**Hand-over after the visit: 7-inch FPV quadcopter**

The customer is a small model-aircraft works that builds its own motors. It sells by catalogue to FPV pilots, flying clubs and small survey crews. They want a ready-built 7-inch quadcopter, flown by live video, that can also lift a useful load. Plan on 3,000 a year.

What it has to do:
- Carry 2 kg besides its battery, with static thrust at least twice the all-up weight. Flying is mostly hover and cruise, with full throttle for a few seconds at a time.
- Weigh 450 g empty.
- Run on the pilots' own six-cell packs: 22.2 V, about 0.85 kg, XT60 plug good for 60 A lasting.
- Fit a case 430 mm square and 130 mm high inside, with propellers and antennas on.
- Let the pilot set the camera by hand from level to 35° up.
- Have a broken arm changed without taking the electronics out.
- Keep its blades clear of the rest of the craft at full throttle.
- Fly outdoors in dry weather up to 40 °C, off grass and dust.

Owners mend these with parts from the trade, so these sizes are fixed:
- motor foot: four M3 on a 19 mm circle
- propeller seat: 5 mm with an M5 nut
- control boards: M3 on a 30.5 mm square
- analogue camera: 19 mm wide, M2 threads in both sides
- 5.8 GHz video transmitter: 28 mm square, M2 threads on a 20 mm square
- radio link: 915 MHz

It is a middle-priced product. Cost counts, but pilots compare weight and lift first.

Two limits at the works: it stocks no carbon-fibre sheet, and the thinnest electrical steel it gets is 0.35 mm.

The designer's answer:

## What 2 kg asks of each rotor

I expect about 0.49 kg for the craft. With 0.85 kg of pack and 2 kg of load, that is 3.34 kg, or 8.2 N a rotor in hover.

A three-blade 7-inch propeller at 21,000 rpm (350 turns a second) should give 0.15 × 1.2 × 350² × 0.1778⁴ = 22 N. I estimate that it takes 0.30 N m. Torque follows thrust, so hover needs 0.30 × 8.2 / 22 = 0.11 N m. These two figures size the motor: 0.11 N m lasting and 0.30 N m in bursts.

## Where the discs, the body and the pack go

The rotors stand on a 225 mm square, 159 mm from the centre. Neighbouring discs are then 47 mm apart, and the narrow tail runs between the rear pair.

| Choice | Taken | Other | Why the other loses |
|---|---|---|---|
| Rotor spacing | 225 mm | 252 mm, filling the case | free arm grows from 119 to 138 mm and bends 1.6 times as far |
| Arms | four separate | one-piece cross | one broken arm means stripping the craft |
| Frame sheet | phenolic laminate | aluminium | arms about 66 g heavier in all |
| Stator | 28 mm | 22 mm, same height | at equal magnetic pull it lasts at 0.09 N m; hover needs 0.11 |
| Pack and load | on top | underneath | the craft rests on 1.65 mm screw heads and would need legs |

The tail sets the size of the square. The rear blade tips pass 14.5 mm outside the top plate's corner and 15.9 mm from the tail standoffs. A 205 mm square would save about 7 g in arms and leads, but leave only 2.8 mm at that corner.

## Arms that slide out

The arms are 6 mm thick, clamped between a bottom plate above and a clamp plate below, both 2.5 mm. Each root is forked. It slides over a cross-shaped key and a stack screw, so the key holds the four arms square. Take out the outer screw, slacken the stack screw, and the arm pulls outwards.

At full throttle the worst section is at the outer screw hole: 22 N × 124 mm over (13.5 − 3.1) × 6² / 6 mm³ gives 44 MPa. Phenolic laminate bears about 100 MPa in bending. The notch at the hole and fatigue are still to be worked in; they may ask for a wider root.

Stiffness is the weak side. With about 8 GPa and a mean width of 12 mm, the arm's second moment is 216 mm⁴. At full thrust the motor leans in by 22 × 119² / (2 × 8,000 × 216) = 0.09 rad. The tips sit 29 mm above the arm's middle, so they move 2.6 mm towards the body. I estimate another 0.8 mm from blade stretch and play at the key. That leaves 14.5 − 2.6 − 0.8 = 11.1 mm at the top plate. On a 205 mm square the tips would move 2.0 mm by lean and the same 0.8 mm besides, which uses the whole 2.8 mm there.

## A motor wound for six cells

The motor is an outrunner with 12 slots and 14 poles, and drives the propeller directly. Its stator is twenty 0.35 mm laminations, 7 mm high. Each tooth takes six turns of two wires, aimed at 1,300 rpm/V: 28,860 rpm unloaded on 22.2 V and 7.35 mN m/A. The magnets run 0.2 mm from the stator.

| In the load path | Needed | Given |
|---|---|---|
| Motor, lasting | 0.11 N m, 15 A | 0.15 N m, 22 A (estimate) |
| Motor, burst | 0.30 N m, 41 A plus iron drag | 0.30 N m at 46 A (estimate) |
| Speed controller, burst | 46 A a motor | to be tested |
| Lower 685 bearing, thrust | 22 N | about 70 N, a quarter of its static rating |
| Bell pressed on shaft | 0.30 N m | about 3 N m from 0.03 mm interference |
| Arm | 44 MPa | about 100 MPa, less notch and fatigue |

Thrust pulls the shaft upwards. A screw, washer and O-ring under the lower bearing pass it to a land in the motor base. The O-ring is the soft link in this path; how far it lets the rotor rise is to be tested.

## A 25 mm bay

The board stack sets the height. Press nuts, two boards on 8.6 mm grommets and lock nuts stand 22.7 mm above the bottom plate, and the M3 × 35 screws end 1.0 mm under the top plate. The same bay takes the 19 mm camera at the nose and the transmitter behind the boards.

The camera turns on two M2 screws between upright side plates, which clamp it. A set screw on each side runs in a curved slot and ends the travel at 0° and 40°.

The 1,000 µF capacitor is joined by slack wires, so it does not tie down the soft-mounted speed controller. A TPU saddle holds it, and one cable tie pulls the battery leads onto that saddle.

Three leads run along each arm under cloth tape. The battery leads rise through a notch in the top plate's tail. A TPU holder on the rear standoffs carries the receiver, the upright video antenna and the 915 MHz dipole.

## Pieces and how they are made

| Piece | Material | Process | What it asks of the shape |
|---|---|---|---|
| Arms, key, plates, camera plates | phenolic laminate | routed | inside corners for the bit; reliefs at tabs |
| Standoffs | aluminium 6061-T6 | turned | tapped from both ends |
| Motor base, bell | aluminium 7075-T6 | turned, milled | bearing seats in one chucking |
| Flux ring | mild steel S235 | turned from tube | plain bore |
| Shaft | stainless steel 420 | turned, hardened, ground | journal and bell seat ground in one holding |
| Laminations | electrical steel M270-35A | stamped | 240,000 a year pay for a die |
| Propellers | PC | injection moulded, one mould a hand | blades that open along the axis |
| Tail holder, capacitor saddle | TPU | moulded | draft; clips that strip off |
| Battery pad | EPDM rubber | pressed | studs in one face |
| Two control boards | FR4 | etched, reflowed | 4 mm grommet holes |

Bearings, magnets, wire, screws, camera, radios, capacitor, temperature sensor and plug are bought.

## Building and mending

The bottom plate gets its press nuts and standoffs first. It is then turned over for the arm cross and clamp plate. Motors follow, then the speed controller, capacitor and soldering, then the flight controller, radios and camera. The top plate and battery pad close the bay, and propellers go on last.

To change an arm, the motor is unscrewed and the tape cut. The leads stay soldered.

## Check against the brief

| Target | Verdict |
|---|---|
| 2 kg besides the pack | lasting torque 0.15 against 0.11 N m; to be tested |
| Thrust twice the weight | 88 N against 33 N, 2.7 times; to be tested |
| 450 g empty | missed: about 487 g by estimate |
| Six cells, XT60 | met in hover: 4 × 0.11 N m × 1,340 rad/s = 590 W, 27 A before losses; bursts exceed 60 A |
| Case 430 × 430 × 130 mm | met: 403 × 403 × 116 mm |
| Camera 0 to 35° | met: 0 to 40° |
| Arm change, electronics in place | met: motor unscrewed, then one screw out, one slackened |
| Blades clear at full throttle | met by the sum above: 11.1 mm left at the top plate; the 2.8 mm at a 50 mm pack rests on estimates and must be measured, or the pack limit narrowed |
| 40 °C, dry, dusty | to be tested; motors and boards are open to the air; blades turn 31 mm above the ground, so longer grass needs a mat or legs: the customer must choose |
| Trade part sizes | met: foot M3 on 19 mm, seat 5 mm and M5, boards M3 on 30.5 mm, camera 19 mm and M2, transmitter 28 mm and M2 on 20 mm, radio 915 MHz |
| Middle price | not costed; due before release |

**Weight.** The craft comes to about 487 g, and the works has no lighter sheet. Will the customer accept it, or pay for thinner arms and plates cut elsewhere from carbon? Whether carbon saves the whole 37 g must be worked out before I ask.

**Arm vibration.** With 65 g at its end, the arm's first mode is near 35 Hz, which is low for the flight controller to work against. Flights must show that it holds steady; if not, the arms must be thicker, which adds weight.

**Burst current.** Full throttle takes 4 × 0.30 × 2,200 / 22.2 = 119 A before losses, twice the plug's rating. The flight controller allows 164 A for 5 s, then holds 60 A. Plug and leads must prove good for that burst, or its limit comes down. There is no fuse, so only pulling the plug ends a short on the battery rail; whether to fit one is open.

**Heat.** The speed controller has no heat sink and relies on the air of flight. The manual forbids running it loaded on a bench without a fan. A thermistor in the middle of the board reports over the harness, and from 100 °C the flight controller draws the throttle back, before the board burns; tests at 40 °C must show that hover with 2 kg aboard, straight after a full-throttle burst, never trips it. The 0.35 mm laminations see 2.45 kHz at full throttle, so stator heat needs measuring too.

**Pack width.** On a 205 mm square, a 150 mm pack wider than 36 mm would overhang the discs, about 5 mm above the tips. A blade that cuts a lithium pack can start a fire. On this square the corner of a 50 mm pack lies 6.2 mm outside the disc, and still 2.8 mm at full throttle. The manual has the pack strapped tight and central, and allows none wider than 50 mm.

The model below has no carbon pieces, and I won't release it before the customer has answered on the weight.

design.py (build123d, millimetres) builds the pieces and their assembly, and ends with product, the parts list, where each made piece names the folder of its shop programs. Its other words: bodies: what moves as one, the first standing still; joins: how the copies of a body hold; joints: a tree, each at 0 in the pose drawn; holds_by: the pair that keeps a setting, or hand, or load; stops: copies that meet at the end of a range; cables: drawn only; order: each copy with the way it comes from, and how far; show: about six seconds of the product at work; in_place: wound, tied or threaded where it sits; yearly: how many are made in a year; spec: the ratings, loads, sizes and flows of such a product; drives: what moves each axis; tools: tool points with their payload; balances: it walks, flies, swims or balances. Part 1 of 2:

FILE: design.py
"""7-inch FPV quadcopter. The nose points to -y; the craft rests on the heads of its arm screws."""

import functools
from math import cos, hypot, radians, sin, sqrt, tan

from build123d import *


# ---- Frame: a sandwich of clamp plate, arms and bottom plate, then standoffs and the top plate
PLATE_T, ARM_T, BAY_H, PAD_T = 2.5, 6, 25, 2
Z_CLAMP = 1.65  # height of an M3 button head
Z_ARM = Z_CLAMP + PLATE_T
Z_DECK = Z_ARM + ARM_T
Z_BAY = Z_DECK + PLATE_T
Z_TOP = Z_BAY + BAY_H
Z_PAD = Z_TOP + PLATE_T
MOTOR_R = 159  # true X, 318 mm from motor to motor across
ARM_SCREW_R = 35
STACK = 30.5  # standard flight stack: four M3 on a 30.5 mm square
STACK_R = STACK / sqrt(2)
M3_CLEAR, M2_CLEAR, PRESS_NUT_HOLE, WASHER_T = 3.2, 2.2, 4.2, 0.5
SINK_D = 6.1  # for DIN 7991 M3 heads
WINDOW_R, RELIEF_R = 0.8, 0.8  # inside corners that a 1.5 mm router bit leaves
STANDOFF_D, STANDOFF_THREAD, STANDOFF_DRILL, STANDOFF_CHAMFER = 5, 8, 10.5, 0.2
TAIL_POST = (9, 84)
POSTS = [(side * x, y) for x, y in [(15.5, -59.5), (11, -26), (11, 26), TAIL_POST] for side in (-1, 1)]

# Each rotor: heading of its arm, of its first blade and of its spokes, and +1 if it turns anticlockwise
ROTORS = {"front left": (225, 43, 35, 1), "front right": (315, 7, 0, -1), "rear right": (45, 103, 57, 1), "rear left": (135, 77, 30, -1)}
HEADINGS = [rotor[0] for rotor in ROTORS.values()]

# Outlines are corners (x, y, radius) of one half
ARM_ROOT_W, ARM_NECK_W, ARM_TAPER = 13.5, 9.5, (45, 142)
ARM_EDGE = [(4, 3.8, 0.5), (7, ARM_ROOT_W / 2, 1), (ARM_TAPER[0], ARM_ROOT_W / 2, 50), (ARM_TAPER[1] + 3, ARM_NECK_W / 2, 6), (150.8, 10.3, 5), (155.5, 10.5, 4),
            (159, 9.3, 3), (162.5, 10.5, 4), (168.5, 10.5, 4), (171.5, 6.7, 3), (181.3, 3.3, 3)]  # mitred root
FORK_W, FORK_LEAD_IN, ARM_HOLE = M3_CLEAR, 0.6, 3.1  # the forked root slides over the key and the stack screw, so that an arm is changed from outside
KEY_R, KEY_PLAY, KEY_FILLET = 19, 0.05, 1.6  # a cross between the plates holds the four arms square to each other
BUMPER_WINDOW = [(169.5, 4.2, 1.1), (179.5, 0, 1.1)]
SHAFT_WAY_D = 8
CLAMP_CORE, CLAMP_LOBE_W, CLAMP_HOLE_D = 32, 10, 12
BOTTOM_LOBE = [(18, 8.5, 6), (33, 23.5, 6.5), (23.5, 33, 6.5)]  # over each arm's root
BOTTOM_EDGE = [(12.5, -70, 2), (19.5, -60, 3), (15.5, -50, 8), (15.5, -25, 1.6), *[(x, -y, r) for x, y, r in reversed(BOTTOM_LOBE)], *BOTTOM_LOBE,
               (15, 24.5, 1.6), (14.5, 76, 10), (13.2, 98.5, 2)]  # the tail shuts the dipole's clips from below
BOTTOM_WINDOWS = [[(0, -64, 1), (5, -58, 1), (5, -46, 1), (0, -40, 1)], [(0, -9, 1), (7, 0, 1), (0, 9, 1)], [(0, 55, 1), (5, 63, 1), (0, 71, 1)]]
TOP_EDGE = [(0, -57, 0), (5, -57.3, 6), (8.2, -62.5, 8), (9.1, -70.5, 0.4), (13, -70.5, 2), (20.8, -60, 3), (15.3, -43, 15), (14.5, -32.5, 3), (17.2, -28.5, 3), (17.2, -23, 3),
            (14.5, -19, 3), (14.5, 16, 3), (17.3, 21, 3), (17.3, 27.5, 3), (14.2, 32, 3), (13.2, 56, 20), (13.2, 78, 20), (11.8, 89.5, 2), (7, 89.5, 1.5), (2.2, 74, 2), (0, 73.5, 0)]
TOP_CENTRE_WINDOWS = [[(3.2, -41.5), (5.5, -36), (0, -32)], [(0, -28), (4.8, -23.5), (0, -18)], [(0, -10), (6, -3), (0, 3)], [(0, 12), (4.5, 17), (0, 22)], [(0, 43.5), (8.6, 49.5), (4, 64.5)]]
TOP_SIDE_WINDOWS = [[(3, -45.5), (8.3, -50), (8.8, -55.5), (3, -51)], [(3, -18.5), (9.3, -12), (9.3, -21.5)], [(3, 7.5), (10.7, 0.5), (10.7, 14.5)],
                    [(2.5, 28), (7, 22), (7, 28.5)], [(2, 31), (7.3, 35), (7.3, 44), (2, 39)], [(8.7, 66.8), (10.5, 69), (9, 75.5), (6.8, 70)]]
PAD_EDGE = [(3.3, -23.5, 0.5), (3.3, -20, 0.5), (10.7, -12.5, 0.5), (10.7, -23.5, 0.5), (16, -23.5, 0.5), (16, -1, 1), (10.3, 5, 1), (10.3, 10.5, 1), (15.7, 16, 1), (15.7, 24.5, 0.5)]
PAD_NOTCH_D = 6.5  # leaves the heads of the top screws free
PAD_WINDOW = [(0, -0.5, 0.5), (5.3, 4, 0.5), (5.3, 11.5, 0.5), (0, 17, 0.5)]
STUD, STUD_PITCH, STUD_H = 0.8, 2, 0.3  # the pad's grip

# Camera plates stand in the top and bottom plates by tabs: (middle y, length)
CAMERA_W = 19  # standard micro camera, with M2 threads in both sides
TABS, TAB_PLAY = [(-45.5, 5), (-61.5, 6)], 0.2
CHEEK_X = (CAMERA_W + PLATE_T) / 2
CHEEK_EDGE = [(-40.5, 0, 0.5), (-40.5, BAY_H, 0.5), (-70.6, BAY_H, 0), (-70.6, BAY_H + PLATE_T, 0.4), (-75, BAY_H + PLATE_T, 1.5), (-83.5, 13, 2), (-83.5, 8.5, 2), (-72, 0, 2)]
CHEEK_WINDOW = [(-45, 5, 1.5), (-45, 20, 1.5), (-56, 20, 1.5), (-59, 12.5, 1.5), (-56, 5, 1.5)]
CAMERA_Y, CAMERA_Z, CAMERA_TILT, CAMERA_MOST = -67.5, Z_BAY + BAY_H / 2, 10, 40
GUIDE_R = 4.6  # a set screw behind the pivot runs in a curved slot and ends the tilt

# ---- Motor 2807, 12 slots and 14 poles; heights from the top of the arm
MOUNT_PCD = 19  # standard motor foot: four M3 on a 19 mm circle
FOOT_D, FOOT_T, FOOT_CHAMFER, SCALLOP_R, SCALLOP_AT = 27, 4, 1, 5.5, 14
SEAT_D, TUBE_D = 15, 13
BEARING_BORE, BEARING_D, BEARING_W = 5, 11, 5  # 685ZZ
Z_BEARINGS, LAND_D, LEAD_IN = (2, 9), 9.6, 0.3
BEARING_SEAT = BEARING_D - 0.015  # N7
STATOR_D, Z_STATOR, LAMINATION_T, LAMINATIONS = 28, 7, 0.35, 20  # 0
STATOR_H = LAMINATION_T * LAMINATIONS
Z_TUBE = Z_STATOR + STATOR_H
SLOTS, POLES, AIR_GAP, GLUE_GAP = 12, 14, 0.2, 0.04
TOOTH, TOOTH_W, SLOT_MOUTH, SLOT_R = (7.9, 12.9), 2, 1.6, 0.25
COAT_T, COAT_BORE = 0.15, SEAT_D + 0.2  # epoxy on slots and end faces; the stator's seat and rim stay bare
COIL_FROM, COIL_TURNS, WIRE_D, COIL_BUILD = 8.7, 6, 0.65, (1.15, 1.5)  # 1300 rpm/V: six turns of two wires in hand, in two layers, in star
BELL_D, Z_RING, Z_RIM, Z_BELL, Z_SEAT = 33.5, 5, 16.5, 18, 20
RING_BORE = 30.8  # the wall carries the magnets' flux below the steel's knee
Z_SPIGOT, SPIGOT_BORE, SPIGOT_SLOPE, Z_WEB = 14.3, 29, 0.1, 16.2
BOSS_D, BOSS_FOOT_D, RIM_CHAMFER, RING_CHAMFER = 11, 12.4, 0.5, 0.2
SPOKES, SPOKE_W, SPOKE_SWEEP, VENT_RADII, VENT_R, VENT_CHAMFER = 6, 2.2, 4.5, (7, 14.3), 1.1, 0.3
MAGNET_ARC, MAGNET_H = 19, 7.5
FINGER_H, NOTCH_ARC = 1.5, MAGNET_ARC + 0.2  # fingers on the bell's spigot stand between the magnets and keep their pitch
Z_FINGERS = Z_SPIGOT - FINGER_H
PUTTY, PUTTY_ARC = (0.8, 1.4), 12  # each rotor is balanced to G6.3; the machine finds this dab's place and size
SHAFT_D, SHAFT_BORE, Z_SHAFT, Z_SHAFT_TOP, PROP_THREAD = 5, 2.5, 1.2, 35, 9  # standard propeller seat: 5 mm and M5
JOURNAL_D = BEARING_BORE - 0.01  # g6: the rotor slides out of its bearings once the shaft screw is off
COLLAR_D, HUB_BORE, PRESS, SEAT_TAPER, SHAFT_TAP = 6.6, 5.5, 0.03, (19.3, 19.9), 6

# ---- Propeller 7 x 4.5 x 3, from the underside of its hub
BLADES, PROP_HUB_H, PROP_BORE, CAMBER = 3, 8, 5.1, 0.045
BLADE_WALL, TRAILING_T = 1.1, 0.8
HUB_FLAT, HUB_CORNER_R, HUB_TWIST = 6.8, 1, (-15, 17)
POCKET_D, POCKET_AT, POCKET_H = 3, 5.7, 5.5
# radius, leading edge (across, up), trailing edge (across, up), thickness
BLADE = [(7, 3, 6.9, -2.6, 0.9, 3.4), (13, 5.4, 7.6, -3.6, 0.9, 2.8), (19, 7.6, 8.4, -4.6, 0.9, 2.3), (26, 9, 8.8, -6, 0.9, 2), (34, 9.6, 8.8, -6.9, 1, 1.8),
         (46, 10.3, 8.5, -6.2, 2, 1.6), (60, 10.6, 8, -4.4, 3.5, 1.45), (71, 10.4, 7.7, -3.1, 4.3, 1.35), (79, 9, 7.4, -2.4, 4.9, 1.3), (84, 6.6, 7, -2.2, 5.2, 1.25),
         (87, 3.9, 6.6, -2.1, 5.4, 1.2), (88.9, 0.9, 6.1, -1.8, 5.6, 1.2)]
NUT_AF, NUT_FLANGE_D, NUT_H = 8, 11, 7

# ---- Electronics
BOARD_T, GROMMET_D, GROMMET_HOLE, GROMMET_LIP, PRESS_NUT_H = 1.6, 6, 4, 3.5, 1.5
GROMMET_H = 2 * GROMMET_LIP + BOARD_T
Z_GROMMETS = [Z_BAY + PRESS_NUT_H + k * GROMMET_H for k in (0, 1)]
Z_ESC, Z_FC = [z + GROMMET_LIP for z in Z_GROMMETS]
ESC_EDGE = [(7.8, -24.2, 0.8), (7.8, -22, 1), (20.8, -22, 2.5), (20.8, 22, 2.5), (7.8, 22, 1), (7.8, 27.7, 1)]  # tabs
SENSOR = (1.6, 0.8, 0.8)  # thermistor of size 0603 in the middle of the speed controller
FC_W, FC_CORNER_R = 37, 3
PHASE_X, PHASE_PITCH, PHASE_PAD = 18.7, 4.4, (3.2, 3.4)
PHASE_PADS = [(side * PHASE_X, (k - 2.5) * PHASE_PITCH) for side in (-1, 1) for k in range(6)]
BATTERY_X, BATTERY_Y, BATTERY_PAD = 4, 24.3, (6.6, 5.6)
CAP_D, CAP_L, CAP_PITCH, CAP_Y, CAP_LEG, CAP_WIRE_D = 10, 20, 5, 28.5, (0.6, 2), 1.6
CAP_PADS, CAP_PAD = [(side * 9.3, 19.6) for side in (1, -1)], (2.6, 2.6)  # plus and minus under the speed controller, for the capacitor's flexible wires
SADDLE_W, SADDLE_L, SADDLE_WALL = 16, 10, 1.5  # it cushions the capacitor and carries the battery leads
CAP_BED = (CAP_D + 0.6, CAP_L + 3)  # capacitor and saddle hang into this window of the bottom plate
SADDLE_R = CAP_D / 2 + SADDLE_WALL
Z_CAP = Z_DECK + SADDLE_R
TIE_Y, TIE_W, TIE_T, TIE_SLOT = 37, 2.5, 1, (1.8, 3.6)  # one tie draws the battery leads down on the saddle
HARNESS_Y, FC_PAD_X, FC_PAD_PITCH, FC_PAD = -24, 17, 1.9, (2, 1.4)
HARNESS_WAYS, SOCKET_SETBACK, MOUTH = 8, 3.2, (0.6, 1.45)  # JST SH: 1 mm pitch; the socket's middle and mouth lie this far behind the board's edge, the mouth this high
HARNESS_MOUTHS = [(0, edge + MOUTH[0], z + BOARD_T + MOUTH[1]) for edge, z in [(HARNESS_Y, Z_ESC), (-FC_W / 2, Z_FC)]]
# The flight controller's other JST SH sockets, each of its own width: ways, x, and -1 on the front edge or 1 on the rear
SOCKETS = {"Camera": (3, 9.4, -1), "Receiver": (4, -4.4, 1), "Transmitter": (5, 4.3, 1)}
USB_X, USB_PEGS, USB_PEG_D = -14.8, (2.6, 2.89), 0.65  # USB-C socket on the left edge
VTX_SIZE, VTX_HOLES, VTX_Y, VTX_LIFT, SINK_H = (28, 28), 20, 63.5, 3, 7  # standard 20 mm square of M2
VTX_SHELF, VTX_LEAD_X = (6.9, 3), -8.5  # beside the heat sink the board lies open from above; the lead's socket is in the front
ANTENNA_SOCKET, UFL_D, UFL_H = (10.5, -10), 2, 1.25  # standard U.FL socket on that shelf
RECEIVER, RECEIVER_AT = (11, 3, 28), (0, 88.4, 29.5)  # lower end
LEAD_D, POWER_D, WIRE_THIN, COAX_D, LAY = 2.2, 3.9, 1, 1.2, 24
TIED_X = (SADDLE_W - POWER_D) / 2
Z_TIED = Z_CAP + sqrt((SADDLE_R + POWER_D / 2) ** 2 - TIED_X**2)  # the battery leads lie on the saddle's shoulders, over its feet
LEAD_END = (10.5, 3.8)  # radius and height at which a motor's leads meet its windings
WRAP, WRAP_T, SLEEVE = (53, 108), 0.4, (133, 141)
PLUG, PLUG_COVER_L, PLUG_PITCH = (16, 8.2, 13), 9, 7.2  # XT60 male
PLUG_GRIP = (9, 5, 0.4)  # a recess for the fingers in each broad face
PLUG_PLACE = Plane(origin=(8.5, 90, 78), x_dir=(0.14, 0.36, -0.9), z_dir=(0.38, 0.83, 0.39))

# ---- Tail holder and antennas
HOLDER_H, HOLDER_WALL, HOLDER_GRIP, DRAFT = BAY_H - 0.3, 2, 0.2, 0.5
HOLDER_SLEEVE_D = (10.6, 8.6)
RELIEF_X, Z_RELIEF, RELIEF_LEAN = 10, 29, 4  # above this the sleeves are open on the outside: the blade tips pass 15.9 from the bare posts
BRIDGE_Y, BRIDGE_T, Z_BRIDGE = 90, 2, 27
WHIP_Y, WHIP_D, WHIP_STEM_D, Z_WHIP_KNEE, Z_WHIP_TOP = 94, 3.6, 3, 72, 116
WHIP_SOCKET_D, FERRULE_L = WHIP_STEM_D - HOLDER_GRIP, 2.5  # the ferrule catches under the socket
DIPOLE_Y, Z_DIPOLE, DIPOLE_BODY, DIPOLE_D, DIPOLE_L, DIPOLE_DROOP = 93.5, 15.5, (4, 36), 1.9, 142, 6
RIB_X, RIB_T, CLIP_X, CLIP_W, CLIP_MOUTH = 8.5, 2.4, 10.3, 4.2, 3
DIPOLE_HUB, DIPOLE_TAPER = (5, 2 * RIB_X - RIB_T - 0.2), 3  # the hub lies between the ribs and keeps the dipole from sliding
KEEPER_X, KEEPER_SIZE, KEEPER_BORE, KEEPER_MOUTH, Z_KEEPER = -4.8, (5, 6), 2.5, 1.6, 32  # a clip beside the whip holds the transmitter's lead where the blades pass

ON_Z = (Align.CENTER, Align.CENTER, Align.MIN)
UNDER_Z = (Align.CENTER, Align.CENTER, Align.MAX)


def polar(r, angle):
    return r * cos(radians(angle)), r * sin(radians(angle))


def outline(corners, radius=0):
    """A face through corners (x, y) or (x, y, radius)."""
    points, bends = [Vector(corner[:2]) for corner in corners], []
    for k, (corner, at) in enumerate(zip(corners, points)):
        r = corner[2] if len(corner) > 2 else radius
        back, on = (points[k - 1] - at).normalized(), (points[(k + 1) % len(points)] - at).normalized()
        half = radians(back.get_angle(on)) / 2
        bends.append((at + back * (r / tan(half)), at + (back + on).normalized() * (r / sin(half) - r), at + on * (r / tan(half))) if r else (at, at))
    edges = [Edge.make_three_point_arc(*bend) for bend in bends if len(bend) == 3]
    edges += [Edge.make_line(a[-1], b[0]) for a, b in zip(bends, bends[1:] + bends[:1])]
    face = Face(Wire(edges))
    return face if face.normal_at().Z > 0 else -face


def left_and_right(half):
    """Corners on the +x side, completed by their mirror images."""
    return half + [(-x, *rest) for x, *rest in reversed(half) if x]


def both_edges(half):
    """Corners on the +y side, completed by their mirror images."""
    return half + [(x, -y, *rest) for x, y, *rest in reversed(half) if y]


def depth_within(rims, point):
    """How far a point lies inside the area between closed rows of corners; negative outside."""
    p, inside, depth = complex(*point), False, 1000
    for rim in rims:
        corners = [complex(*corner[:2]) for corner in rim]
        for a, b in zip(corners, corners[1:] + corners[:1]):
            depth = min(depth, abs(p - a - (b - a) * min(max(((p - a) / (b - a)).real, 0), 1)))
            inside ^= (a.imag > p.imag) != (b.imag > p.imag) and p.real < a.real + (b - a).real * (p - a).imag / (b - a).imag
    return depth if inside else -depth


def turned(profile):
    """A solid of revolution about z from corners (radius, z)."""
    return revolve(Plane.XZ * outline(profile), Axis.Z, mode=Mode.PRIVATE)


def arm_width(r):
    return ARM_ROOT_W + (ARM_NECK_W - ARM_ROOT_W) * (r - ARM_TAPER[0]) / (ARM_TAPER[1] + 3 - ARM_TAPER[0])


def tab_slots():
    """Slots for the camera plates' tabs, with a relief in each corner."""
    with BuildSketch() as slots:
        for y, length in TABS:
            with Locations((-CHEEK_X, y), (CHEEK_X, y)):
                Rectangle(PLATE_T + TAB_PLAY, length + TAB_PLAY)
                with GridLocations(PLATE_T + TAB_PLAY - RELIEF_R * 1.1, length + TAB_PLAY - RELIEF_R * 1.1, 2, 2):
                    Circle(RELIEF_R)
    return slots.sketch


# ======================================================================== frame

def make_arm():
    with BuildPart() as arm:
        with BuildSketch() as plan:
            add(outline(both_edges(ARM_EDGE)))
            add(outline(both_edges(BUMPER_WINDOW)), mode=Mode.SUBTRACT)
            SlotCenterToCenter(2 * STACK_R, FORK_W, mode=Mode.SUBTRACT)
            chamfer(plan.vertices().group_by(Axis.X)[0].sort_by(lambda v: abs(v.Y))[:2], FORK_LEAD_IN)
        extrude(amount=ARM_T)
        with Locations((ARM_SCREW_R, 0, ARM_T)):
            Hole(ARM_HOLE / 2)
        with Locations((MOTOR_R, 0, ARM_T)):
            Hole(SHAFT_WAY_D / 2)
            with PolarLocations(MOUNT_PCD / 2, 4, start_angle=45):
                Hole(M3_CLEAR / 2)
    return arm.part


def make_arm_key():
    with BuildPart() as key:
        with BuildSketch() as plan:
            for heading in (0, 90):
                SlotOverall(2 * KEY_R, FORK_W - KEY_PLAY, rotation=heading)
            fillet([v for v in plan.vertices() if hypot(v.X, v.Y) < FORK_W], KEY_FILLET)
        extrude(amount=ARM_T)
    return key.part


def make_clamp_plate():
    with BuildPart() as plate:
        with BuildSketch() as plan:
            Rectangle(CLAMP_CORE, CLAMP_CORE)
            for heading in (45, 135):
                SlotCenterToCenter(2 * ARM_SCREW_R, CLAMP_LOBE_W, rotation=heading)
            fillet([v for v in plan.vertices() if hypot(v.X, v.Y) < STACK_R], 5)
        extrude(amount=PLATE_T)
        with Locations((0, 0, PLATE_T)):
            Hole(CLAMP_HOLE_D / 2)
            for r in (STACK_R, ARM_SCREW_R):
                with PolarLocations(r, 4, start_angle=45):
                    Hole(M3_CLEAR / 2)
    return plate.part


def make_bottom_plate():
    tabs = tab_slots()
    with BuildPart() as plate:
        with BuildSketch():
            add(outline(left_and_right(BOTTOM_EDGE)))
            for window in BOTTOM_WINDOWS:
                add(outline(left_and_right(window)), mode=Mode.SUBTRACT)
            with Locations((0, CAP_Y + CAP_L / 2)):
                RectangleRounded(*CAP_BED, 1.2, mode=Mode.SUBTRACT)
            with Locations((0, TIE_Y)), GridLocations(SADDLE_W + TIE_T, 1, 2, 1):
                RectangleRounded(*TIE_SLOT, WINDOW_R, mode=Mode.SUBTRACT)
            add(tabs, mode=Mode.SUBTRACT)
        extrude(amount=PLATE_T)
        with Locations((0, 0, PLATE_T)):
            with Locations(*POSTS):
                Hole(M3_CLEAR / 2)
            for r in (STACK_R, ARM_SCREW_R):
                with PolarLocations(r, 4, start_angle=45):
                    Hole(PRESS_NUT_HOLE / 2)
            with Locations((0, VTX_Y)), GridLocations(VTX_HOLES, VTX_HOLES, 2, 2):
                Hole(M2_CLEAR / 2)
    return plate.part


def make_top_plate():
    tabs = tab_slots()
    with BuildPart() as plate:
        with BuildSketch():
            add(outline(left_and_right(TOP_EDGE)))
            for window in TOP_CENTRE_WINDOWS:
                add(outline(left_and_right(window), WINDOW_R), mode=Mode.SUBTRACT)
            for window in TOP_SIDE_WINDOWS:
                for side in (-1, 1):
                    add(outline([(side * x, y) for x, y in window], WINDOW_R), mode=Mode.SUBTRACT)
            add(tabs, mode=Mode.SUBTRACT)
        extrude(amount=PLATE_T)
        with Locations(*[(x, y, PLATE_T) for x, y in POSTS]):
            CounterSinkHole(M3_CLEAR / 2, SINK_D / 2, counter_sink_angle=90)
    return plate.part


def make_camera_plate():
    """Drawn flat: its x is the craft's y, its y the height above the bottom plate."""
    inset, play = RELIEF_R * 0.55, 1
    guide = CenterArc((CAMERA_Y, CAMERA_Z - Z_BAY), GUIDE_R, -play, 2 * play - CAMERA_MOST)
    with BuildPart() as plate:
        with BuildSketch():
            add(outline(CHEEK_EDGE))
            for middle, length in TABS:
                with Locations((middle, BAY_H / 2)):
                    Rectangle(length, BAY_H + 2 * PLATE_T)
                    with GridLocations(length + 2 * inset, BAY_H + 2 * inset, 2, 2):
                        Circle(RELIEF_R, mode=Mode.SUBTRACT)
            with Locations((CHEEK_EDGE[2][0] + inset, BAY_H + inset)):
                Circle(RELIEF_R, mode=Mode.SUBTRACT)
            add(outline(CHEEK_WINDOW), mode=Mode.SUBTRACT)
            SlotArc(guide, M2_CLEAR, mode=Mode.SUBTRACT)
        extrude(amount=PLATE_T)
        with Locations((CAMERA_Y, CAMERA_Z - Z_BAY, PLATE_T)):
            Hole(M2_CLEAR / 2)
    return plate.part


def make_standoff():
    with BuildPart() as standoff:
        Cylinder(STANDOFF_D / 2, BAY_H, align=ON_Z)
        chamfer(standoff.edges().filter_by(GeomType.CIRCLE), STANDOFF_CHAMFER)
        for end in (Plane.XY.offset(BAY_H), Plane.XY.rotated((180, 0, 0))):
            with Locations(end):
                Cylinder(1.25, STANDOFF_DRILL, align=UNDER_Z, mode=Mode.SUBTRACT)
                Cylinder(1.5, STANDOFF_THREAD, align=UNDER_Z, mode=Mode.SUBTRACT)
    return standoff.part


def make_battery_pad():
    """A skin with a field of diamond studs."""
    plan = outline(left_and_right(PAD_EDGE)) - outline(left_and_right(PAD_WINDOW)) - [Pos(post) * Circle(PAD_NOTCH_D / 2) for post in POSTS]
    rims = [left_and_right(PAD_EDGE), left_and_right(PAD_WINDOW)]
    spots = [(i * STUD_PITCH / 2, j * STUD_PITCH / 2) for i in range(-16, 17) for j in range(-24, 28) if (i + j) % 2 == 0]
    spots = [(x, y) for x, y in spots if all(hypot(x - a, y - b) > PAD_NOTCH_D / 2 + STUD for a, b in POSTS)]
    stud = extrude(Plane.XY.offset(PAD_T - STUD_H) * Rectangle(STUD, STUD, rotation=45), STUD_H)
    with BuildPart() as pad:
        extrude(plan, amount=PAD_T - STUD_H)
    return Part([pad.solid().fuse(*[Pos(spot) * stud for spot in spots if depth_within(rims, spot) > STUD * 0.9], glue=True)])


def make_capacitor_saddle():
    """A ring round the can, with two feet on the bottom plate and two shoulders for the battery leads. Its z is the can's axis."""
    foot, shoulder = Z_BAY - Z_CAP, Z_TIED - POWER_D / 2 - Z_CAP
    with BuildPart() as saddle:
        with Locations((0, (foot + shoulder) / 2)):
            Box(SADDLE_W, shoulder - foot, SADDLE_L, align=ON_Z)
        Cylinder(SADDLE_R, SADDLE_L, align=ON_Z)
        draft(saddle.faces() - saddle.faces().filter_by(Plane.XY), Plane.XY, DRAFT)
        Cylinder((CAP_D - HOLDER_GRIP) / 2, SADDLE_L, align=ON_Z, mode=Mode.SUBTRACT)
    return saddle.part


def blade_reliefs():
    """The room that the tail holder leaves on both sides for the blade tips."""
    z, top = Z_RELIEF - Z_BAY, RELIEF_X - BAY_H * tan(radians(RELIEF_LEAN))
    corners = [(RELIEF_X, z), (2 * RELIEF_X, z), (2 * RELIEF_X, z + BAY_H), (top, z + BAY_H)]
    return [extrude(Plane.XZ.offset(-TAIL_POST[1]) * outline([(side * x, z) for x, z in corners]), HOLDER_SLEEVE_D[0], both=True, mode=Mode.PRIVATE) for side in (-1, 1)]


def make_tail_holder():
    """Sleeves for the rear standoffs, a bridge with the whip's socket and the lead's keeper, and two clips that take the dipole from below. Drawn in the craft's x and y, from the bottom plate up."""
    x, y = TAIL_POST
    socket_r = WHIP_SOCKET_D / 2 + HOLDER_WALL
    bridge, axis = Z_BRIDGE - Z_BAY, Z_DIPOLE - Z_BAY
    clip_l, clip_h = DIPOLE_BODY[0] + 2 * HOLDER_WALL, axis + DIPOLE_BODY[0] / 2 + HOLDER_WALL
    with BuildPart() as holder:
        with Locations((-x, y), (x, y)):
            Cone(HOLDER_SLEEVE_D[0] / 2, HOLDER_SLEEVE_D[1] / 2, HOLDER_H, align=ON_Z)
        add(blade_reliefs(), mode=Mode.SUBTRACT)
        with BuildSketch():
            with Locations((-RIB_X, y), (RIB_X, y)):
                Rectangle(RIB_T, BRIDGE_Y + BRIDGE_T + 0.5 - y, align=(Align.CENTER, Align.MIN))
        extrude(amount=HOLDER_H, taper=DRAFT)
        with BuildSketch(Plane.XY.offset(bridge)):
            with Locations((0, BRIDGE_Y + BRIDGE_T / 2)):
                Rectangle(2 * RIB_X, BRIDGE_T + 0.2)
        extrude(amount=HOLDER_H - bridge, taper=DRAFT)
        for z, less in [(Z_KEEPER - Z_BAY, 0), (HOLDER_H, 0.1)]:
            with BuildSketch(Plane.XY.offset(z)), Locations((KEEPER_X, WHIP_Y)):
                RectangleRounded(KEEPER_SIZE[0] - less, KEEPER_SIZE[1] - less, 0.8)
        loft()
        with Locations((0, WHIP_Y, bridge)):
            Cone(socket_r + 0.1, socket_r, HOLDER_H - bridge, align=ON_Z)
            Cylinder(WHIP_SOCKET_D / 2, HOLDER_H, align=ON_Z, mode=Mode.SUBTRACT)
        with BuildSketch(Plane.XY.offset(Z_KEEPER - Z_BAY)), Locations((KEEPER_X, WHIP_Y)):
            Circle(KEEPER_BORE / 2)
            Rectangle(KEEPER_MOUTH, KEEPER_SIZE[1], align=(Align.CENTER, Align.MIN))
        extrude(amount=HOLDER_H, mode=Mode.SUBTRACT)
        for side in (-1, 1):
            for z, less in [(0, 0), (clip_h, 0.25)]:
                with BuildSketch(Plane.XY.offset(z)), Locations((side * CLIP_X, DIPOLE_Y)):
                    RectangleRounded(CLIP_W - less, clip_l - less, 0.8)
            loft()
        with BuildSketch(Plane.YZ):
            with Locations((DIPOLE_Y, axis)):
                Circle((DIPOLE_BODY[0] - HOLDER_GRIP) / 2)
            add(outline([(DIPOLE_Y + side * w / 2, z) for side, w, z in [(-1, 4.2, 0), (1, 4.2, 0), (1, CLIP_MOUTH, axis - 1.3), (1, CLIP_MOUTH, axis), (-1, CLIP_MOUTH, axis), (-1, CLIP_MOUTH, axis - 1.3)]]))
        extrude(amount=2 * x, both=True, mode=Mode.SUBTRACT)
        with Locations((-x, y), (x, y)):
            Cylinder(STANDOFF_D / 2, HOLDER_H, align=ON_Z, mode=Mode.SUBTRACT)
    return holder.part


# ======================================================================== motor

def base_profile():
    """The base as turned, from the lower bearing's mouth round the outside."""
    bore, land, tube, c = BEARING_SEAT / 2, LAND_D / 2, TUBE_D / 2, LEAD_IN
    lower, upper = Z_BEARINGS[0] + BEARING_W, Z_BEARINGS[1]
    return [(bore + c, 0), (FOOT_D / 2 - FOOT_CHAMFER, 0), (FOOT_D / 2, FOOT_CHAMFER), (FOOT_D / 2, FOOT_T), (SEAT_D / 2, FOOT_T), (SEAT_D / 2, Z_STATOR), (tube, Z_STATOR), (tube, Z_TUBE - c), (tube - c, Z_TUBE),
            (bore + c, Z_TUBE), (bore, Z_TUBE - c), (bore, upper), (land, upper), (land, lower), (bore, lower), (bore, c)]


def make_motor_base():
    with BuildPart() as base:
        add(turned(base_profile()))
        with PolarLocations(SCALLOP_AT, 4):
            Cylinder(SCALLOP_R, FOOT_T, align=ON_Z, mode=Mode.SUBTRACT)
        with PolarLocations(MOUNT_PCD / 2, 4, start_angle=45):
            Cylinder(1.5, FOOT_T, align=ON_Z, mode=Mode.SUBTRACT)
    return base.part


def stator_slot(k):
    """Corners of the slot between tooth k and the next, out through its mouth."""
    half = 180 / SLOTS
    root, neck = [Vector(along, -TOOTH_W / 2).rotate(Axis.Z, half) for along in TOOTH]
    tip = neck + Vector(tan(radians(half)), -1) * (neck.Y - SLOT_MOUTH / 2)
    corners = both_edges([(root.X, root.Y, SLOT_R), (neck.X, neck.Y, SLOT_R), (tip.X, tip.Y, SLOT_R), (STATOR_D / 2 + 0.3, SLOT_MOUTH / 2, SLOT_R)])
    return [(*tuple(Vector(x, y).rotate(Axis.Z, (2 * k + 1) * half))[:2], r) for x, y, r in corners]


def make_lamination():
    with BuildPart() as lamination:
        with BuildSketch():
            Circle(STATOR_D / 2)
            Circle((TUBE_D + GLUE_GAP) / 2, mode=Mode.SUBTRACT)
            add([outline(stator_slot(k)) for k in range(SLOTS)], mode=Mode.SUBTRACT)
        extrude(amount=LAMINATION_T)
    return lamination.part


def make_stator_coat():
    """The skin of epoxy between stack and windings, from the stack's underside."""
    slots = [outline(stator_slot(k)) for k in range(SLOTS)]
    lined = [Face(slot.outer_wire().offset_2d(-COAT_T)) for slot in slots]
    with BuildPart() as coat:
        with BuildSketch(Plane.XY.offset(-COAT_T)):
            Circle(STATOR_D / 2)
            Circle(COAT_BORE / 2, mode=Mode.SUBTRACT)
            add(lined, mode=Mode.SUBTRACT)
        extrude(amount=STATOR_H + 2 * COAT_T)
        with BuildSketch():
            Circle(STATOR_D / 2 + 0.1)
            add(slots, mode=Mode.SUBTRACT)
        extrude(amount=STATOR_H, mode=Mode.SUBTRACT)
    return coat.part


def make_coil():
    """The winding of the tooth on +x, about the stack's middle; it grows fuller toward the shoe."""
    steps = [COIL_BUILD[0] + (COIL_BUILD[1] - COIL_BUILD[0]) * k / COIL_TURNS - WIRE_D / 3 for k in range(COIL_TURNS + 1)]
    valleys = [(COIL_FROM + k * WIRE_D, build) for k, build in enumerate(steps)]
    with BuildSketch() as section:
        with BuildLine():
            Polyline(valleys[0], (COIL_FROM, 0.02), (valleys[-1][0], 0.02), valleys[-1])
            for a, b in zip(valleys, valleys[1:]):
                SagittaArc(a, b, WIRE_D / 3)
        make_face()
    turns, width, height = section.face(), TOOTH_W + 2 * COAT_T, STATOR_H + 2 * COAT_T
    with BuildPart() as coil:
        for k, (across, along) in enumerate([(width, height), (height, width)] * 2):
            side = Rot(90 * k, 0, 0) * Pos(0, across / 2, along / 2)
            extrude(side * turns, amount=along, dir=(Rot(90 * k, 0, 0) * Pos(0, 0, -1)).position)
            revolve(side * turns, Axis(side.position, (1, 0, 0)), 90)
    return coil.part


def bell_profile():
    """The bell as turned, from the bottom of its bore round the underside and back over the top."""
    bore, spigot, c = HUB_BORE / 2, (RING_BORE - GLUE_GAP) / 2, LEAD_IN
    return [(bore + c, Z_WEB), (SPIGOT_BORE / 2 - SPIGOT_SLOPE, Z_WEB), (SPIGOT_BORE / 2, Z_FINGERS),
            (spigot - c, Z_FINGERS), (spigot, Z_FINGERS + c), (spigot, Z_RIM), (BELL_D / 2, Z_RIM), (BELL_D / 2, Z_BELL - RIM_CHAMFER), (BELL_D / 2 - RIM_CHAMFER, Z_BELL),
            (BOSS_FOOT_D / 2, Z_BELL), (BOSS_D / 2, Z_SEAT), (bore, Z_SEAT), (bore, Z_WEB + c)]


def bell_vents():
    """The windows between six spokes that sweep back from the hub."""
    with BuildSketch() as vents:
        Circle(VENT_RADII[1])
        Circle(VENT_RADII[0], mode=Mode.SUBTRACT)
        with PolarLocations(0, SPOKES, start_angle=-18), Locations((0, SPOKE_SWEEP)):
            Rectangle(BELL_D, SPOKE_W, align=(Align.MIN, Align.CENTER), mode=Mode.SUBTRACT)
        fillet(vents.vertices(), VENT_R)
    return vents.sketch


def make_bell():
    vents, notch = bell_vents(), outline([(0, 0), *[polar(BELL_D, (MAGNET_ARC + side * NOTCH_ARC) / 2) for side in (-1, 1)]])
    with BuildPart() as bell:
        add(turned(bell_profile()))
        with BuildSketch(Plane.XY.offset(Z_FINGERS)):
            add([notch.rotate(Axis.Z, k * 360 / POLES) for k in range(POLES)])
        extrude(amount=FINGER_H, mode=Mode.SUBTRACT)
        extrude(vents, amount=Z_SEAT, mode=Mode.SUBTRACT)
        top = bell.faces().filter_by(Plane.XY).sort_by_distance((BELL_D / 2 - 1, 0, Z_BELL))[0]
        chamfer([edge for wire in top.inner_wires() if len(wire.edges()) > 1 for edge in wire.edges()], VENT_CHAMFER)
    return bell.part


def make_flux_ring():
    with BuildPart() as ring:
        with Locations((0, 0, Z_RING)):
            Cylinder(BELL_D / 2, Z_RIM - Z_RING, align=ON_Z)
        chamfer(ring.edges().filter_by(GeomType.CIRCLE), RING_CHAMFER)
        Cylinder(RING_BORE / 2, Z_RIM, align=ON_Z, mode=Mode.SUBTRACT)
    return ring.part


def make_magnet():
    with BuildPart() as magnet:
        with BuildSketch(Plane.XZ):
            with Locations((STATOR_D / 2 + AIR_GAP, Z_SPIGOT)):
                Rectangle((RING_BORE - GLUE_GAP - STATOR_D) / 2 - AIR_GAP, MAGNET_H, align=(Align.MIN, Align.MAX))
        revolve(axis=Axis.Z, revolution_arc=MAGNET_ARC)
    return magnet.part


def make_putty():
    """Inside the flux ring, under the magnets."""
    with BuildPart() as putty:
        with BuildSketch(Plane.XZ), Locations((RING_BORE / 2, Z_SPIGOT - MAGNET_H - 0.1)):
            Rectangle(*PUTTY, align=Align.MAX)
        revolve(axis=Axis.Z, revolution_arc=PUTTY_ARC)
    return putty.part


def shaft_profile():
    """The outside of the shaft, bottom to top: journal, collar, the bell's seat, the propeller's seat and thread."""
    r, journal, seat, c = SHAFT_D / 2, JOURNAL_D / 2, (HUB_BORE + PRESS) / 2, LEAD_IN
    return [(journal - c, Z_SHAFT), (journal, Z_SHAFT + c), (journal, Z_TUBE), (COLLAR_D / 2, Z_TUBE), (COLLAR_D / 2, Z_WEB), (seat, Z_WEB), (seat, SEAT_TAPER[0]), (r, SEAT_TAPER[1]),
            (r, Z_SHAFT_TOP - 0.5), (r - 0.5, Z_SHAFT_TOP)]


def make_shaft():
    with BuildPart() as shaft:
        add(turned([(SHAFT_BORE / 2, Z_SHAFT), *shaft_profile(), (SHAFT_BORE / 2, Z_SHAFT_TOP)]))
        with Locations((0, 0, Z_SHAFT)):
            Cylinder(1.5, SHAFT_TAP, align=ON_Z, mode=Mode.SUBTRACT)
    return shaft.part


# ======================================================================== propeller

def mean_line(row, s):
    """The point of a blade section's cambered middle at s, from 0 at the leading edge to 1 at the trailing edge."""
    r, lead, lead_z, trail, trail_z, _ = row
    return Vector(r, lead + (trail - lead) * s, lead_z + (trail_z - lead_z) * s + 4 * CAMBER * hypot(lead - trail, lead_z - trail_z) * s * (1 - s))


def aerofoil(row):
    """Thickness is laid off along the axis, so that both faces leave the mould."""
    _, lead, lead_z, trail, trail_z, thick = row
    slant = hypot(lead - trail, lead_z - trail_z) / (lead - trail)
    wall = lambda s: TRAILING_T if s == 1 else BLADE_WALL * sqrt(1 - max(1 - s / 0.1, 0) ** 2)
    half = lambda s: Vector(0, 0, slant * (wall(s) / 2 + (thick - BLADE_WALL) * 1.3 * sqrt(s) * (1 - s)))
    stations = [0.02, 0.1, 0.25, 0.5, 0.75, 0.9, 1]
    points = [mean_line(row, s) + half(s) for s in reversed(stations)] + [mean_line(row, 0)] + [mean_line(row, s) - half(s) for s in stations]
    steps = [-sqrt(s) for s in reversed(stations)] + [0] + [sqrt(s) for s in stations]
    return Wire([Edge.make_spline(points, parameters=steps), Edge.make_line(points[-1], points[0])])


@functools.cache
def make_propeller_ccw():
    blade = Solid.make_loft([aerofoil(row) for row in BLADE])
    waist = HUB_FLAT / cos(radians(HUB_TWIST[1] - HUB_TWIST[0]) / 2)
    with BuildPart() as propeller:
        for z, flat, twist in [(0, HUB_FLAT, HUB_TWIST[0]), (PROP_HUB_H / 2, waist, sum(HUB_TWIST) / 2), (PROP_HUB_H, HUB_FLAT, HUB_TWIST[1])]:
            with BuildSketch(Plane.XY.offset(z)) as level:
                RegularPolygon(flat, BLADES, major_radius=False, rotation=twist)
                fillet(level.vertices(), HUB_CORNER_R)
        loft()
        with PolarLocations(0, BLADES):
            add(blade)
        Cone(PROP_BORE / 2, PROP_BORE / 2 + 0.08, PROP_HUB_H, align=ON_Z, mode=Mode.SUBTRACT)
        with PolarLocations(POCKET_AT, BLADES):
            Cone(POCKET_D / 2, POCKET_D / 2 - 0.15, POCKET_H, align=ON_Z, mode=Mode.SUBTRACT)
    return propeller.part


def make_propeller_cw():
    return mirror(make_propeller_ccw(), Plane.XZ)


# ======================================================================== boards

def stack_board(plan, holes=()):
    with BuildPart() as board:
        extrude(plan, amount=BOARD_T)
        with Locations((0, 0, BOARD_T)):
            with GridLocations(STACK, STACK, 2, 2):
                Hole(GROMMET_HOLE / 2)
            for x, y, d in holes:
                with Locations((x, y)):
                    Hole(d / 2)
    return board.part


def make_speed_controller():
    return stack_board(outline(left_and_right(ESC_EDGE)))


def make_flight_controller():
    return stack_board(RectangleRounded(FC_W, FC_W, FC_CORNER_R), [(USB_X + USB_PEGS[0], side * USB_PEGS[1], USB_PEG_D) for side in (-1, 1)])


# ======================================================================== bought parts

def hex_socket(across, top, depth):
    return extrude(Plane.XY.offset(top) * RegularPolygon(across / 2, 6, major_radius=False, mode=Mode.PRIVATE), -depth, mode=Mode.PRIVATE)


def shank(d, length):
    return [(0, -length), (0.38 * d, -length), (d / 2, 0.12 * d - length)]


def make_button_screw(length):
    """ISO 7380 M3."""
    socket = hex_socket(2, Z_CLAMP, 1.1)
    with BuildPart() as screw:
        with BuildSketch(Plane.XZ):
            with BuildLine():
                Polyline((1.2, Z_CLAMP), (0, Z_CLAMP), *shank(3, length), (1.5, 0), (2.85, 0), (2.85, 0.25))
                RadiusArc((1.2, Z_CLAMP), (2.85, 0.25), 3.2)
            make_face()
        revolve(axis=Axis.Z)
        add(socket, mode=Mode.SUBTRACT)
    return screw.part


def make_countersunk_screw(length):
    """DIN 7991 M3."""
    return turned([*shank(3, length), (1.5, -1.55), (2.9, -0.15), (2.9, 0), (0, 0)]) - hex_socket(2, 0, 1.1)


def make_cap_screw(length):
    """ISO 4762 M2."""
    return turned([*shank(2, length), (1, 0), (1.9, 0), (1.9, 1.8), (1.7, 2), (0, 2)]) - hex_socket(1.5, 2, 1.1)


def make_set_screw(length):
    """ISO 4026 M2."""
    return turned([*shank(2, length), (1, 0), (0, 0)]) - hex_socket(0.9, 0, 1)


def make_lock_nut(d, across, hex_h, height, flange_d=0):
    with BuildPart() as nut:
        with BuildSketch():
            RegularPolygon(across / 2, 6, major_radius=False)
        extrude(amount=hex_h)
        add(turned([(0, 0), (across / 2, 0), (across * 0.58, 0.3), (across * 0.58, hex_h - 0.4), (across / 2, hex_h), (0, hex_h)]), mode=Mode.INTERSECT)
        add(turned([(0, hex_h), (across * 0.47, hex_h), (across * 0.47, height, 0.8), (0, height)]))
        if flange_d:
            add(turned([(0, 0), (flange_d / 2, 0), (flange_d / 2, 0.9), (across / 2 - 0.2, 1.7), (0, 1.7)]))
        Cylinder(d / 2, height, align=ON_Z, mode=Mode.SUBTRACT)
    return nut.part


def make_tube(bore, outside, length):
    with BuildPart() as tube:
        Cylinder(outside / 2, length, align=ON_Z)
        Cylinder(bore / 2, length, align=ON_Z, mode=Mode.SUBTRACT)
    return tube.part


def make_outer_ring():
    r = BEARING_D / 2
    return turned([(3.5, 0.3), (r - 0.8, 0.3), (r - 0.8, 0), (r, 0), (r, BEARING_W), (r - 0.8, BEARING_W), (r - 0.8, BEARING_W - 0.3), (3.5, BEARING_W - 0.3)])


def make_press_nut():
    return turned([(1.5, -0.9), (PRESS_NUT_HOLE / 2, -0.9), (PRESS_NUT_HOLE / 2, 0), (3.15, 0), (3.15, PRESS_NUT_H), (1.5, PRESS_NUT_H)])


def make_grommet():
    r, neck, lip = GROMMET_D / 2, GROMMET_HOLE / 2, GROMMET_LIP
    return turned([(1.5, 0), (r, 0, 0.5), (r, lip), (neck, lip), (neck, lip + BOARD_T), (r, lip + BOARD_T), (r, GROMMET_H, 0.5), (1.5, GROMMET_H)])


def make_solder_joint(pad):
    with BuildPart() as joint:
        Box(*pad, 2.2, align=ON_Z)
        fillet(joint.edges().filter_by_position(Axis.Z, 1, 3), 1.5)
    return joint.part


def make_capacitor():
    """Along z from its sealed end; its legs are cut short for the wires."""
    with BuildPart() as capacitor:
        Cylinder(CAP_D / 2, CAP_L, align=ON_Z)
        fillet(capacitor.edges().filter_by(GeomType.CIRCLE), 0.8)
        with GridLocations(CAP_PITCH, 1, 2, 1):
            Cylinder(CAP_LEG[0] / 2, CAP_LEG[1], align=UNDER_Z)
    return capacitor.part


def make_cable_tie():
    """Drawn tight round the bottom plate's webs, the saddle and the battery leads, from the plate's underside up."""
    def loop(grow):
        x = SADDLE_W / 2 + grow
        return outline(left_and_right([(x, -grow, 0.2 + grow), (x, Z_TIED + POWER_D / 2 - Z_DECK + grow, POWER_D / 2 + grow)]))

    band = Plane.XZ * (loop(TIE_T) - loop(0))
    with BuildPart() as tie:
        extrude(band, amount=TIE_W / 2, both=True)
        with Locations((SADDLE_W / 2 + TIE_T / 2, 0, Z_CAP - Z_DECK + 2)):
            Box(3.5, TIE_W + 2, 4.5, align=(Align.MIN, Align.CENTER, Align.CENTER))
    return tie.part


def make_camera_case():
    """About its pivot, looking along +z."""
    with BuildPart() as case:
        with BuildSketch(Plane.XY.offset(-6.3)):
            RectangleRounded(CAMERA_W, CAMERA_W, 1.5)
        extrude(amount=2)
        with BuildSketch(Plane.XY.offset(-4.3)):
            RectangleRounded(CAMERA_W - 0.6, CAMERA_W - 0.6, 1.5)
        with BuildSketch(Plane.XY.offset(2)):
            RectangleRounded(14, 14, 3)
        loft()
        with Locations((0, 0, -1.5)):
            Box(CAMERA_W, 5, 7)
        for side in (-1, 1):
            with Locations(Plane.YZ.offset(side * (CAMERA_W / 2 - 2))), Locations((0, 0), (0, -GUIDE_R)):
                Cylinder(1, 4, mode=Mode.SUBTRACT)
    return case.part


def make_camera_lens():
    """M12 lens with its toothed lock ring."""
    with BuildPart() as lens:
        add(turned([(0, 2), (7, 2), (7, 4), (5.8, 4), (5.8, 7.5), (6.2, 7.5), (6.2, 9.8), (7, 9.8), (7, 13.8, 0.5), (6, 13.8), (6, 13.5), (1.8, 13.5), (1.3, 13), (0, 13.2)]))
        with Locations((0, 0, 2)), PolarLocations(7.1, 20):
            Cylinder(0.6, 2, align=ON_Z, mode=Mode.SUBTRACT)
    return lens.part


def make_camera_board():
    """The sensor board with its two sockets."""
    with BuildPart() as board:
        with BuildSketch(Plane.XY.offset(-6.3)):
            RectangleRounded(CAMERA_W - 1, CAMERA_W - 1, 1)
        extrude(amount=-1.1)
        for x, width in [(0.7, 2.4), (4.9, 5.4)]:
            with Locations((x, 6.5, -7.4)):
                Box(width, 3.6, 3.6, align=UNDER_Z)
    return board.part

def make_transmitter():
    """Board on four tapped feet, under a finned heat sink, with its antenna socket on the right and its lead's socket in front."""
    with BuildPart() as unit:
        with GridLocations(VTX_HOLES, VTX_HOLES, 2, 2):
            Cylinder(2, VTX_LIFT, align=ON_Z)
        with BuildSketch(Plane.XY.offset(VTX_LIFT)):
            RectangleRounded(*VTX_SIZE, 3)
        extrude(amount=SINK_H)
        with Locations((0, 0, VTX_LIFT + SINK_H)), GridLocations(2.6, 1, 9, 1):
            Box(1.5, VTX_SIZE[1], 3, align=UNDER_Z, mode=Mode.SUBTRACT)
        with Locations((VTX_SHELF[0], 0, VTX_LIFT + VTX_SHELF[1])):
            Box(*VTX_SIZE, SINK_H, align=(Align.MIN, Align.CENTER, Align.MIN), mode=Mode.SUBTRACT)
        with Locations((*ANTENNA_SOCKET, VTX_LIFT + VTX_SHELF[1])):
            Cylinder(UFL_D / 2, UFL_H, align=ON_Z)
        with Locations((VTX_LEAD_X, -VTX_SIZE[1] / 2, VTX_LIFT + 2)):
            Box(SOCKETS["Transmitter"][0] + 0.6, 3, 1.4, mode=Mode.SUBTRACT)
        with GridLocations(VTX_HOLES, VTX_HOLES, 2, 2):
            Cylinder(1, VTX_LIFT + 2, align=ON_Z, mode=Mode.SUBTRACT)
    return unit.part


def make_antenna_plug():
    """U.FL, small enough to go through the whip's socket; its coax leaves toward +y."""
    with BuildPart() as plug:
        Cylinder(UFL_D / 2 + 0.2, UFL_H + 1, align=ON_Z)
        with Locations(Plane.XZ * Pos(0, UFL_H + 0.2)):
            Cylinder(COAX_D / 2 + 0.1, 3.5, align=UNDER_Z)
        Cylinder(UFL_D / 2, UFL_H, align=ON_Z, mode=Mode.SUBTRACT)
    return plug.part


def make_receiver():
    """A board in clear heat-shrink, with its radio chip standing out."""
    with BuildPart() as receiver:
        Box(*RECEIVER, align=ON_Z)
        fillet(receiver.edges().filter_by(Axis.Z), 0.9)
        with Locations((0, -RECEIVER[1] / 2, 18)):
            Box(5, 0.8, 6)
    return receiver.part


def make_whip():
    r, stem = WHIP_D / 2, WHIP_STEM_D / 2
    knee, top = Z_WHIP_KNEE - Z_BRIDGE, Z_WHIP_TOP - Z_BRIDGE
    return turned([(0, -FERRULE_L), (stem - 0.3, -FERRULE_L), (r, -1), (r, 0), (stem, 0), (stem, knee - 3), (r, knee), (r, top, 0.5), (0, top)])


def make_dipole():
    """Along x about its middle; the two wires droop."""
    d, length = DIPOLE_BODY
    with BuildPart() as dipole:
        Cylinder(d / 2, length, rotation=(0, 90, 0))
        chamfer(dipole.edges().filter_by(GeomType.CIRCLE), DIPOLE_TAPER, 0.8, reference=dipole.faces().filter_by(GeomType.CYLINDER)[0])
        Cylinder(DIPOLE_HUB[0] / 2, DIPOLE_HUB[1], rotation=(0, 90, 0))
        for side in (-1, 1):
            with Locations(Pos(side * (length / 2 - 2), 0, 0) * Rot(0, side * (90 + DIPOLE_DROOP), 0)):
                reach = (DIPOLE_L - length) / 2 + 2
                Cylinder(DIPOLE_D / 2, reach, align=ON_Z)
                with Locations((0, 0, reach)):
                    Cylinder(DIPOLE_D / 2 + 0.4, 6, align=UNDER_Z)
    return dipole.part


def plug_plan(grow=0, r=0.6):
    """XT60: keyed by two bevelled corners."""
    x, y = PLUG[0] / 2 + grow, PLUG[1] / 2 + grow
    return outline(both_edges([(-x, y, r), (x - 2.6, y, r), (x, y - 2.6, r)]))


def make_plug():
    with BuildPart() as plug:
        extrude(Plane.XY.offset(PLUG_COVER_L) * plug_plan(), amount=PLUG[2])
        extrude(Plane.XY.offset(PLUG_COVER_L + PLUG[2]) * plug_plan(-0.9), amount=-8, mode=Mode.SUBTRACT)
        with Locations((0, 0, PLUG_COVER_L)), GridLocations(PLUG_PITCH, 1, 2, 1):
            Cylinder(1.75, PLUG[2] - 1, align=ON_Z)
        with Locations((0, 0, PLUG_COVER_L)), GridLocations(1, PLUG[1], 1, 2):
            Box(PLUG_GRIP[0], 2 * PLUG_GRIP[2], PLUG_GRIP[1], align=ON_Z, mode=Mode.SUBTRACT)
    return plug.part


def make_plug_cover():
    with BuildPart() as cover:
        loft([plug_plan(-0.8, 1.5), Plane.XY.offset(PLUG_COVER_L) * plug_plan(0, 1.2)])
        with BuildSketch():
            SlotCenterToCenter(PLUG_PITCH, POWER_D + 1)
        extrude(amount=PLUG_COVER_L / 2, mode=Mode.SUBTRACT)
        with GridLocations(PLUG_PITCH, 1, 2, 1):
            Cylinder(POWER_D / 2 + 0.2, PLUG_COVER_L, align=ON_Z, mode=Mode.SUBTRACT)
    return cover.part


def make_lead_plug(ways):
    """JST SH, about the mouth of its socket; the wires leave toward -y."""
    with BuildPart() as plug:
        Box(ways + 1, 2, 2.6, align=(Align.CENTER, Align.MAX, Align.CENTER))
        Box(ways + 0.5, 1.4, 1.3, align=(Align.CENTER, Align.MIN, Align.CENTER))
        with Locations((0, -2, 0)), GridLocations(1, 1, ways, 1):
            Box(0.8, 1, 1.2, mode=Mode.SUBTRACT)
    return plug.part


def make_lead_wrap():
    """Cloth tape round the arm and its three leads, in the arm's coordinates."""
    def section(r, grow):
        w, top = arm_width(r) / 2 + grow, ARM_T + LEAD_D + 0.1 + grow
        corners = [(w, -grow, grow), (w, ARM_T + grow * 0.6, grow), (LEAD_D * 1.4 + grow / 2, top, 1)]
        return Plane.YZ.offset(r) * outline(left_and_right(corners))

    with BuildPart() as wrap:
        loft([section(r, WRAP_T) for r in WRAP])
        loft([section(r, 0.02) for r in WRAP], mode=Mode.SUBTRACT)
    return wrap.part


def make_lead_sleeve():
    """Heat-shrink where the leads leave the motor, in the arm's coordinates."""
    with BuildPart() as sleeve:
        with BuildSketch(Plane.YZ.offset(SLEEVE[0])):
            with Locations((0, ARM_T + LEAD_D / 2 + WRAP_T)):
                SlotOverall(3 * LEAD_D + 2 * WRAP_T + 0.1, LEAD_D + 2 * WRAP_T)
                SlotOverall(3 * LEAD_D + 0.2, LEAD_D + 0.1, mode=Mode.SUBTRACT)
        extrude(amount=SLEEVE[1] - SLEEVE[0])
    return sleeve.part


# ======================================================================== assembly

FLIP = Rot(180, 0, 0)
ARMS = [Rot(0, 0, heading) * Pos(0, 0, Z_ARM) for heading in HEADINGS]
MOTORS = [place * Pos(MOTOR_R, 0, ARM_T) for place in ARMS]
SHAFTS = [Pos(*polar(MOTOR_R, heading), Z_DECK) for heading in HEADINGS]
BELLS = [place * Rot(0, 0, rotor[2]) for place, rotor in zip(SHAFTS, ROTORS.values())]
PROPS = [place * Pos(0, 0, Z_SEAT) * Rot(0, 0, rotor[1]) for place, rotor in zip(SHAFTS, ROTORS.values())]
NUTS = [place * Pos(0, 0, PROP_HUB_H) for place in PROPS]
CAMERA = Pos(0, CAMERA_Y, CAMERA_Z) * Rot(90 - CAMERA_TILT, 0, 0)
PLUGS = {name: Pos(x, edge * (FC_W / 2 - MOUTH[0]), Z_FC + BOARD_T + MOUTH[1]) * Rot(0, 0, 90 + 90 * edge) for name, (_, x, edge) in SOCKETS.items()}
VTX_PLUG = Pos(VTX_LEAD_X, VTX_Y - VTX_SIZE[1] / 2, Z_BAY + VTX_LIFT + 2)
ANTENNA_PLUG = Pos(0, VTX_Y, Z_BAY + VTX_LIFT + VTX_SHELF[1]) * Pos(ANTENNA_SOCKET)


def on_arms(r, z):
    return [Pos(*polar(r, heading), z) for heading in HEADINGS]


if __name__ == "__main__":
    arm, standoff, camera_plate, press_nut, grommet = make_arm(), make_standoff(), make_camera_plate(), make_press_nut(), make_grommet()
    base, lamination, coil, bell, flux_ring, magnet, shaft = make_motor_base(), make_lamination(), make_coil(), make_bell(), make_flux_ring(), make_magnet(), make_shaft()
    inner_ring, outer_ring, o_ring, washer = make_tube(BEARING_BORE, 6.9, BEARING_W), make_outer_ring(), Torus(3, 0.5), make_tube(M3_CLEAR, 7, WASHER_T)
    ccw, cw, prop_nut, stack_nut = make_propeller_ccw(), make_propeller_cw(), make_lock_nut(5, NUT_AF, 4.6, NUT_H, NUT_FLANGE_D), make_lock_nut(3, 5.5, 2.4, 4)
    button, sunk_screw, m2_screw = {length: make_button_screw(length) for length in (5, 8, 10, 14, 35)}, make_countersunk_screw(8), make_cap_screw(6)
    guide_screw, harness_plug, lead_plug = make_set_screw(5), make_lead_plug(HARNESS_WAYS), {name: make_lead_plug(socket[0]) for name, socket in SOCKETS.items()}
    stator_coat, putty = make_stator_coat(), make_putty()
    wrap, sleeve, phase_joint, battery_joint = make_lead_wrap(), make_lead_sleeve(), make_solder_joint(PHASE_PAD), make_solder_joint(BATTERY_PAD)
    assembly = Compound(children=[
        Pos(0, 0, Z_DECK) * make_bottom_plate(),  # Bottom plate-1
        Pos(0, 0, Z_CLAMP) * make_clamp_plate(),  # Clamp plate-1
        Pos(0, 0, Z_TOP) * make_top_plate(),  # Top plate-1
        Pos(0, 0, Z_PAD) * make_battery_pad(),  # Battery pad-1
        *[place * arm for place in ARMS],  # Arm
        Pos(0, 0, Z_ARM) * Rot(0, 0, HEADINGS[0]) * make_arm_key(),  # Arm key-1
        *[place * press_nut for r in (STACK_R, ARM_SCREW_R) for place in on_arms(r, Z_BAY)],  # Press nut
        *[place * FLIP * button[35] for place in on_arms(STACK_R, Z_CLAMP)],  # Stack screw
        *[place * FLIP * button[14] for place in on_arms(ARM_SCREW_R, Z_CLAMP)],  # Arm screw
        *[Pos(x, y, Z_BAY) * standoff for x, y in POSTS],  # Standoff
        *[Pos(x, y, Z_DECK) * FLIP * button[8] for x, y in POSTS],  # Standoff screw
        *[Pos(x, y, Z_PAD) * sunk_screw for x, y in POSTS],  # Top screw
        *[Plane.YZ.offset(x - PLATE_T / 2).location * Pos(0, Z_BAY) * camera_plate for x in (-CHEEK_X, CHEEK_X)],  # Camera plate
        CAMERA * make_camera_case(),  # Camera case-1
        CAMERA * make_camera_lens(),  # Camera lens-1
        CAMERA * make_camera_board(),  # Camera board-1
        *[CAMERA * Rot(0, 90 * side, 0) * Pos(0, 0, CAMERA_W / 2 + PLATE_T) * m2_screw for side in (-1, 1)],  # Camera screw
        *[CAMERA * Pos(0, 0, -GUIDE_R) * Rot(0, 90 * side, 0) * Pos(0, 0, CAMERA_W / 2 + PLATE_T - 0.5) * guide_screw for side in (-1, 1)],  # Guide screw
        *[place * base for place in MOTORS],  # Motor base
        *[place * Pos(*polar(MOUNT_PCD / 2, 45 + 90 * k), -ARM_T) * FLIP * button[10] for place in MOTORS for k in range(4)],  # Motor screw
        *[place * Pos(0, 0, Z_STATOR + k * LAMINATION_T) * lamination for place in MOTORS for k in range(LAMINATIONS)],  # Lamination
        *[place * Pos(0, 0, Z_STATOR) * stator_coat for place in MOTORS],  # Stator coat
        *[place * Rot(0, 0, k * 360 / SLOTS) * Pos(0, 0, Z_STATOR + STATOR_H / 2) * coil for place in MOTORS for k in range(SLOTS)],  # Coil
        *[place * Pos(0, 0, z) * outer_ring for place in SHAFTS for z in Z_BEARINGS],  # Bearing outer ring
        *[place * Pos(0, 0, z) * inner_ring for place in SHAFTS for z in Z_BEARINGS],  # Bearing inner ring
        *[place * shaft for place in SHAFTS],  # Shaft
        *[place * bell for place in BELLS],  # Bell
        *[place * flux_ring for place in SHAFTS],  # Flux ring
        *[place * Rot(0, 0, k * 360 / POLES) * magnet for place in BELLS for k in range(0, POLES, 2)],  # Magnet
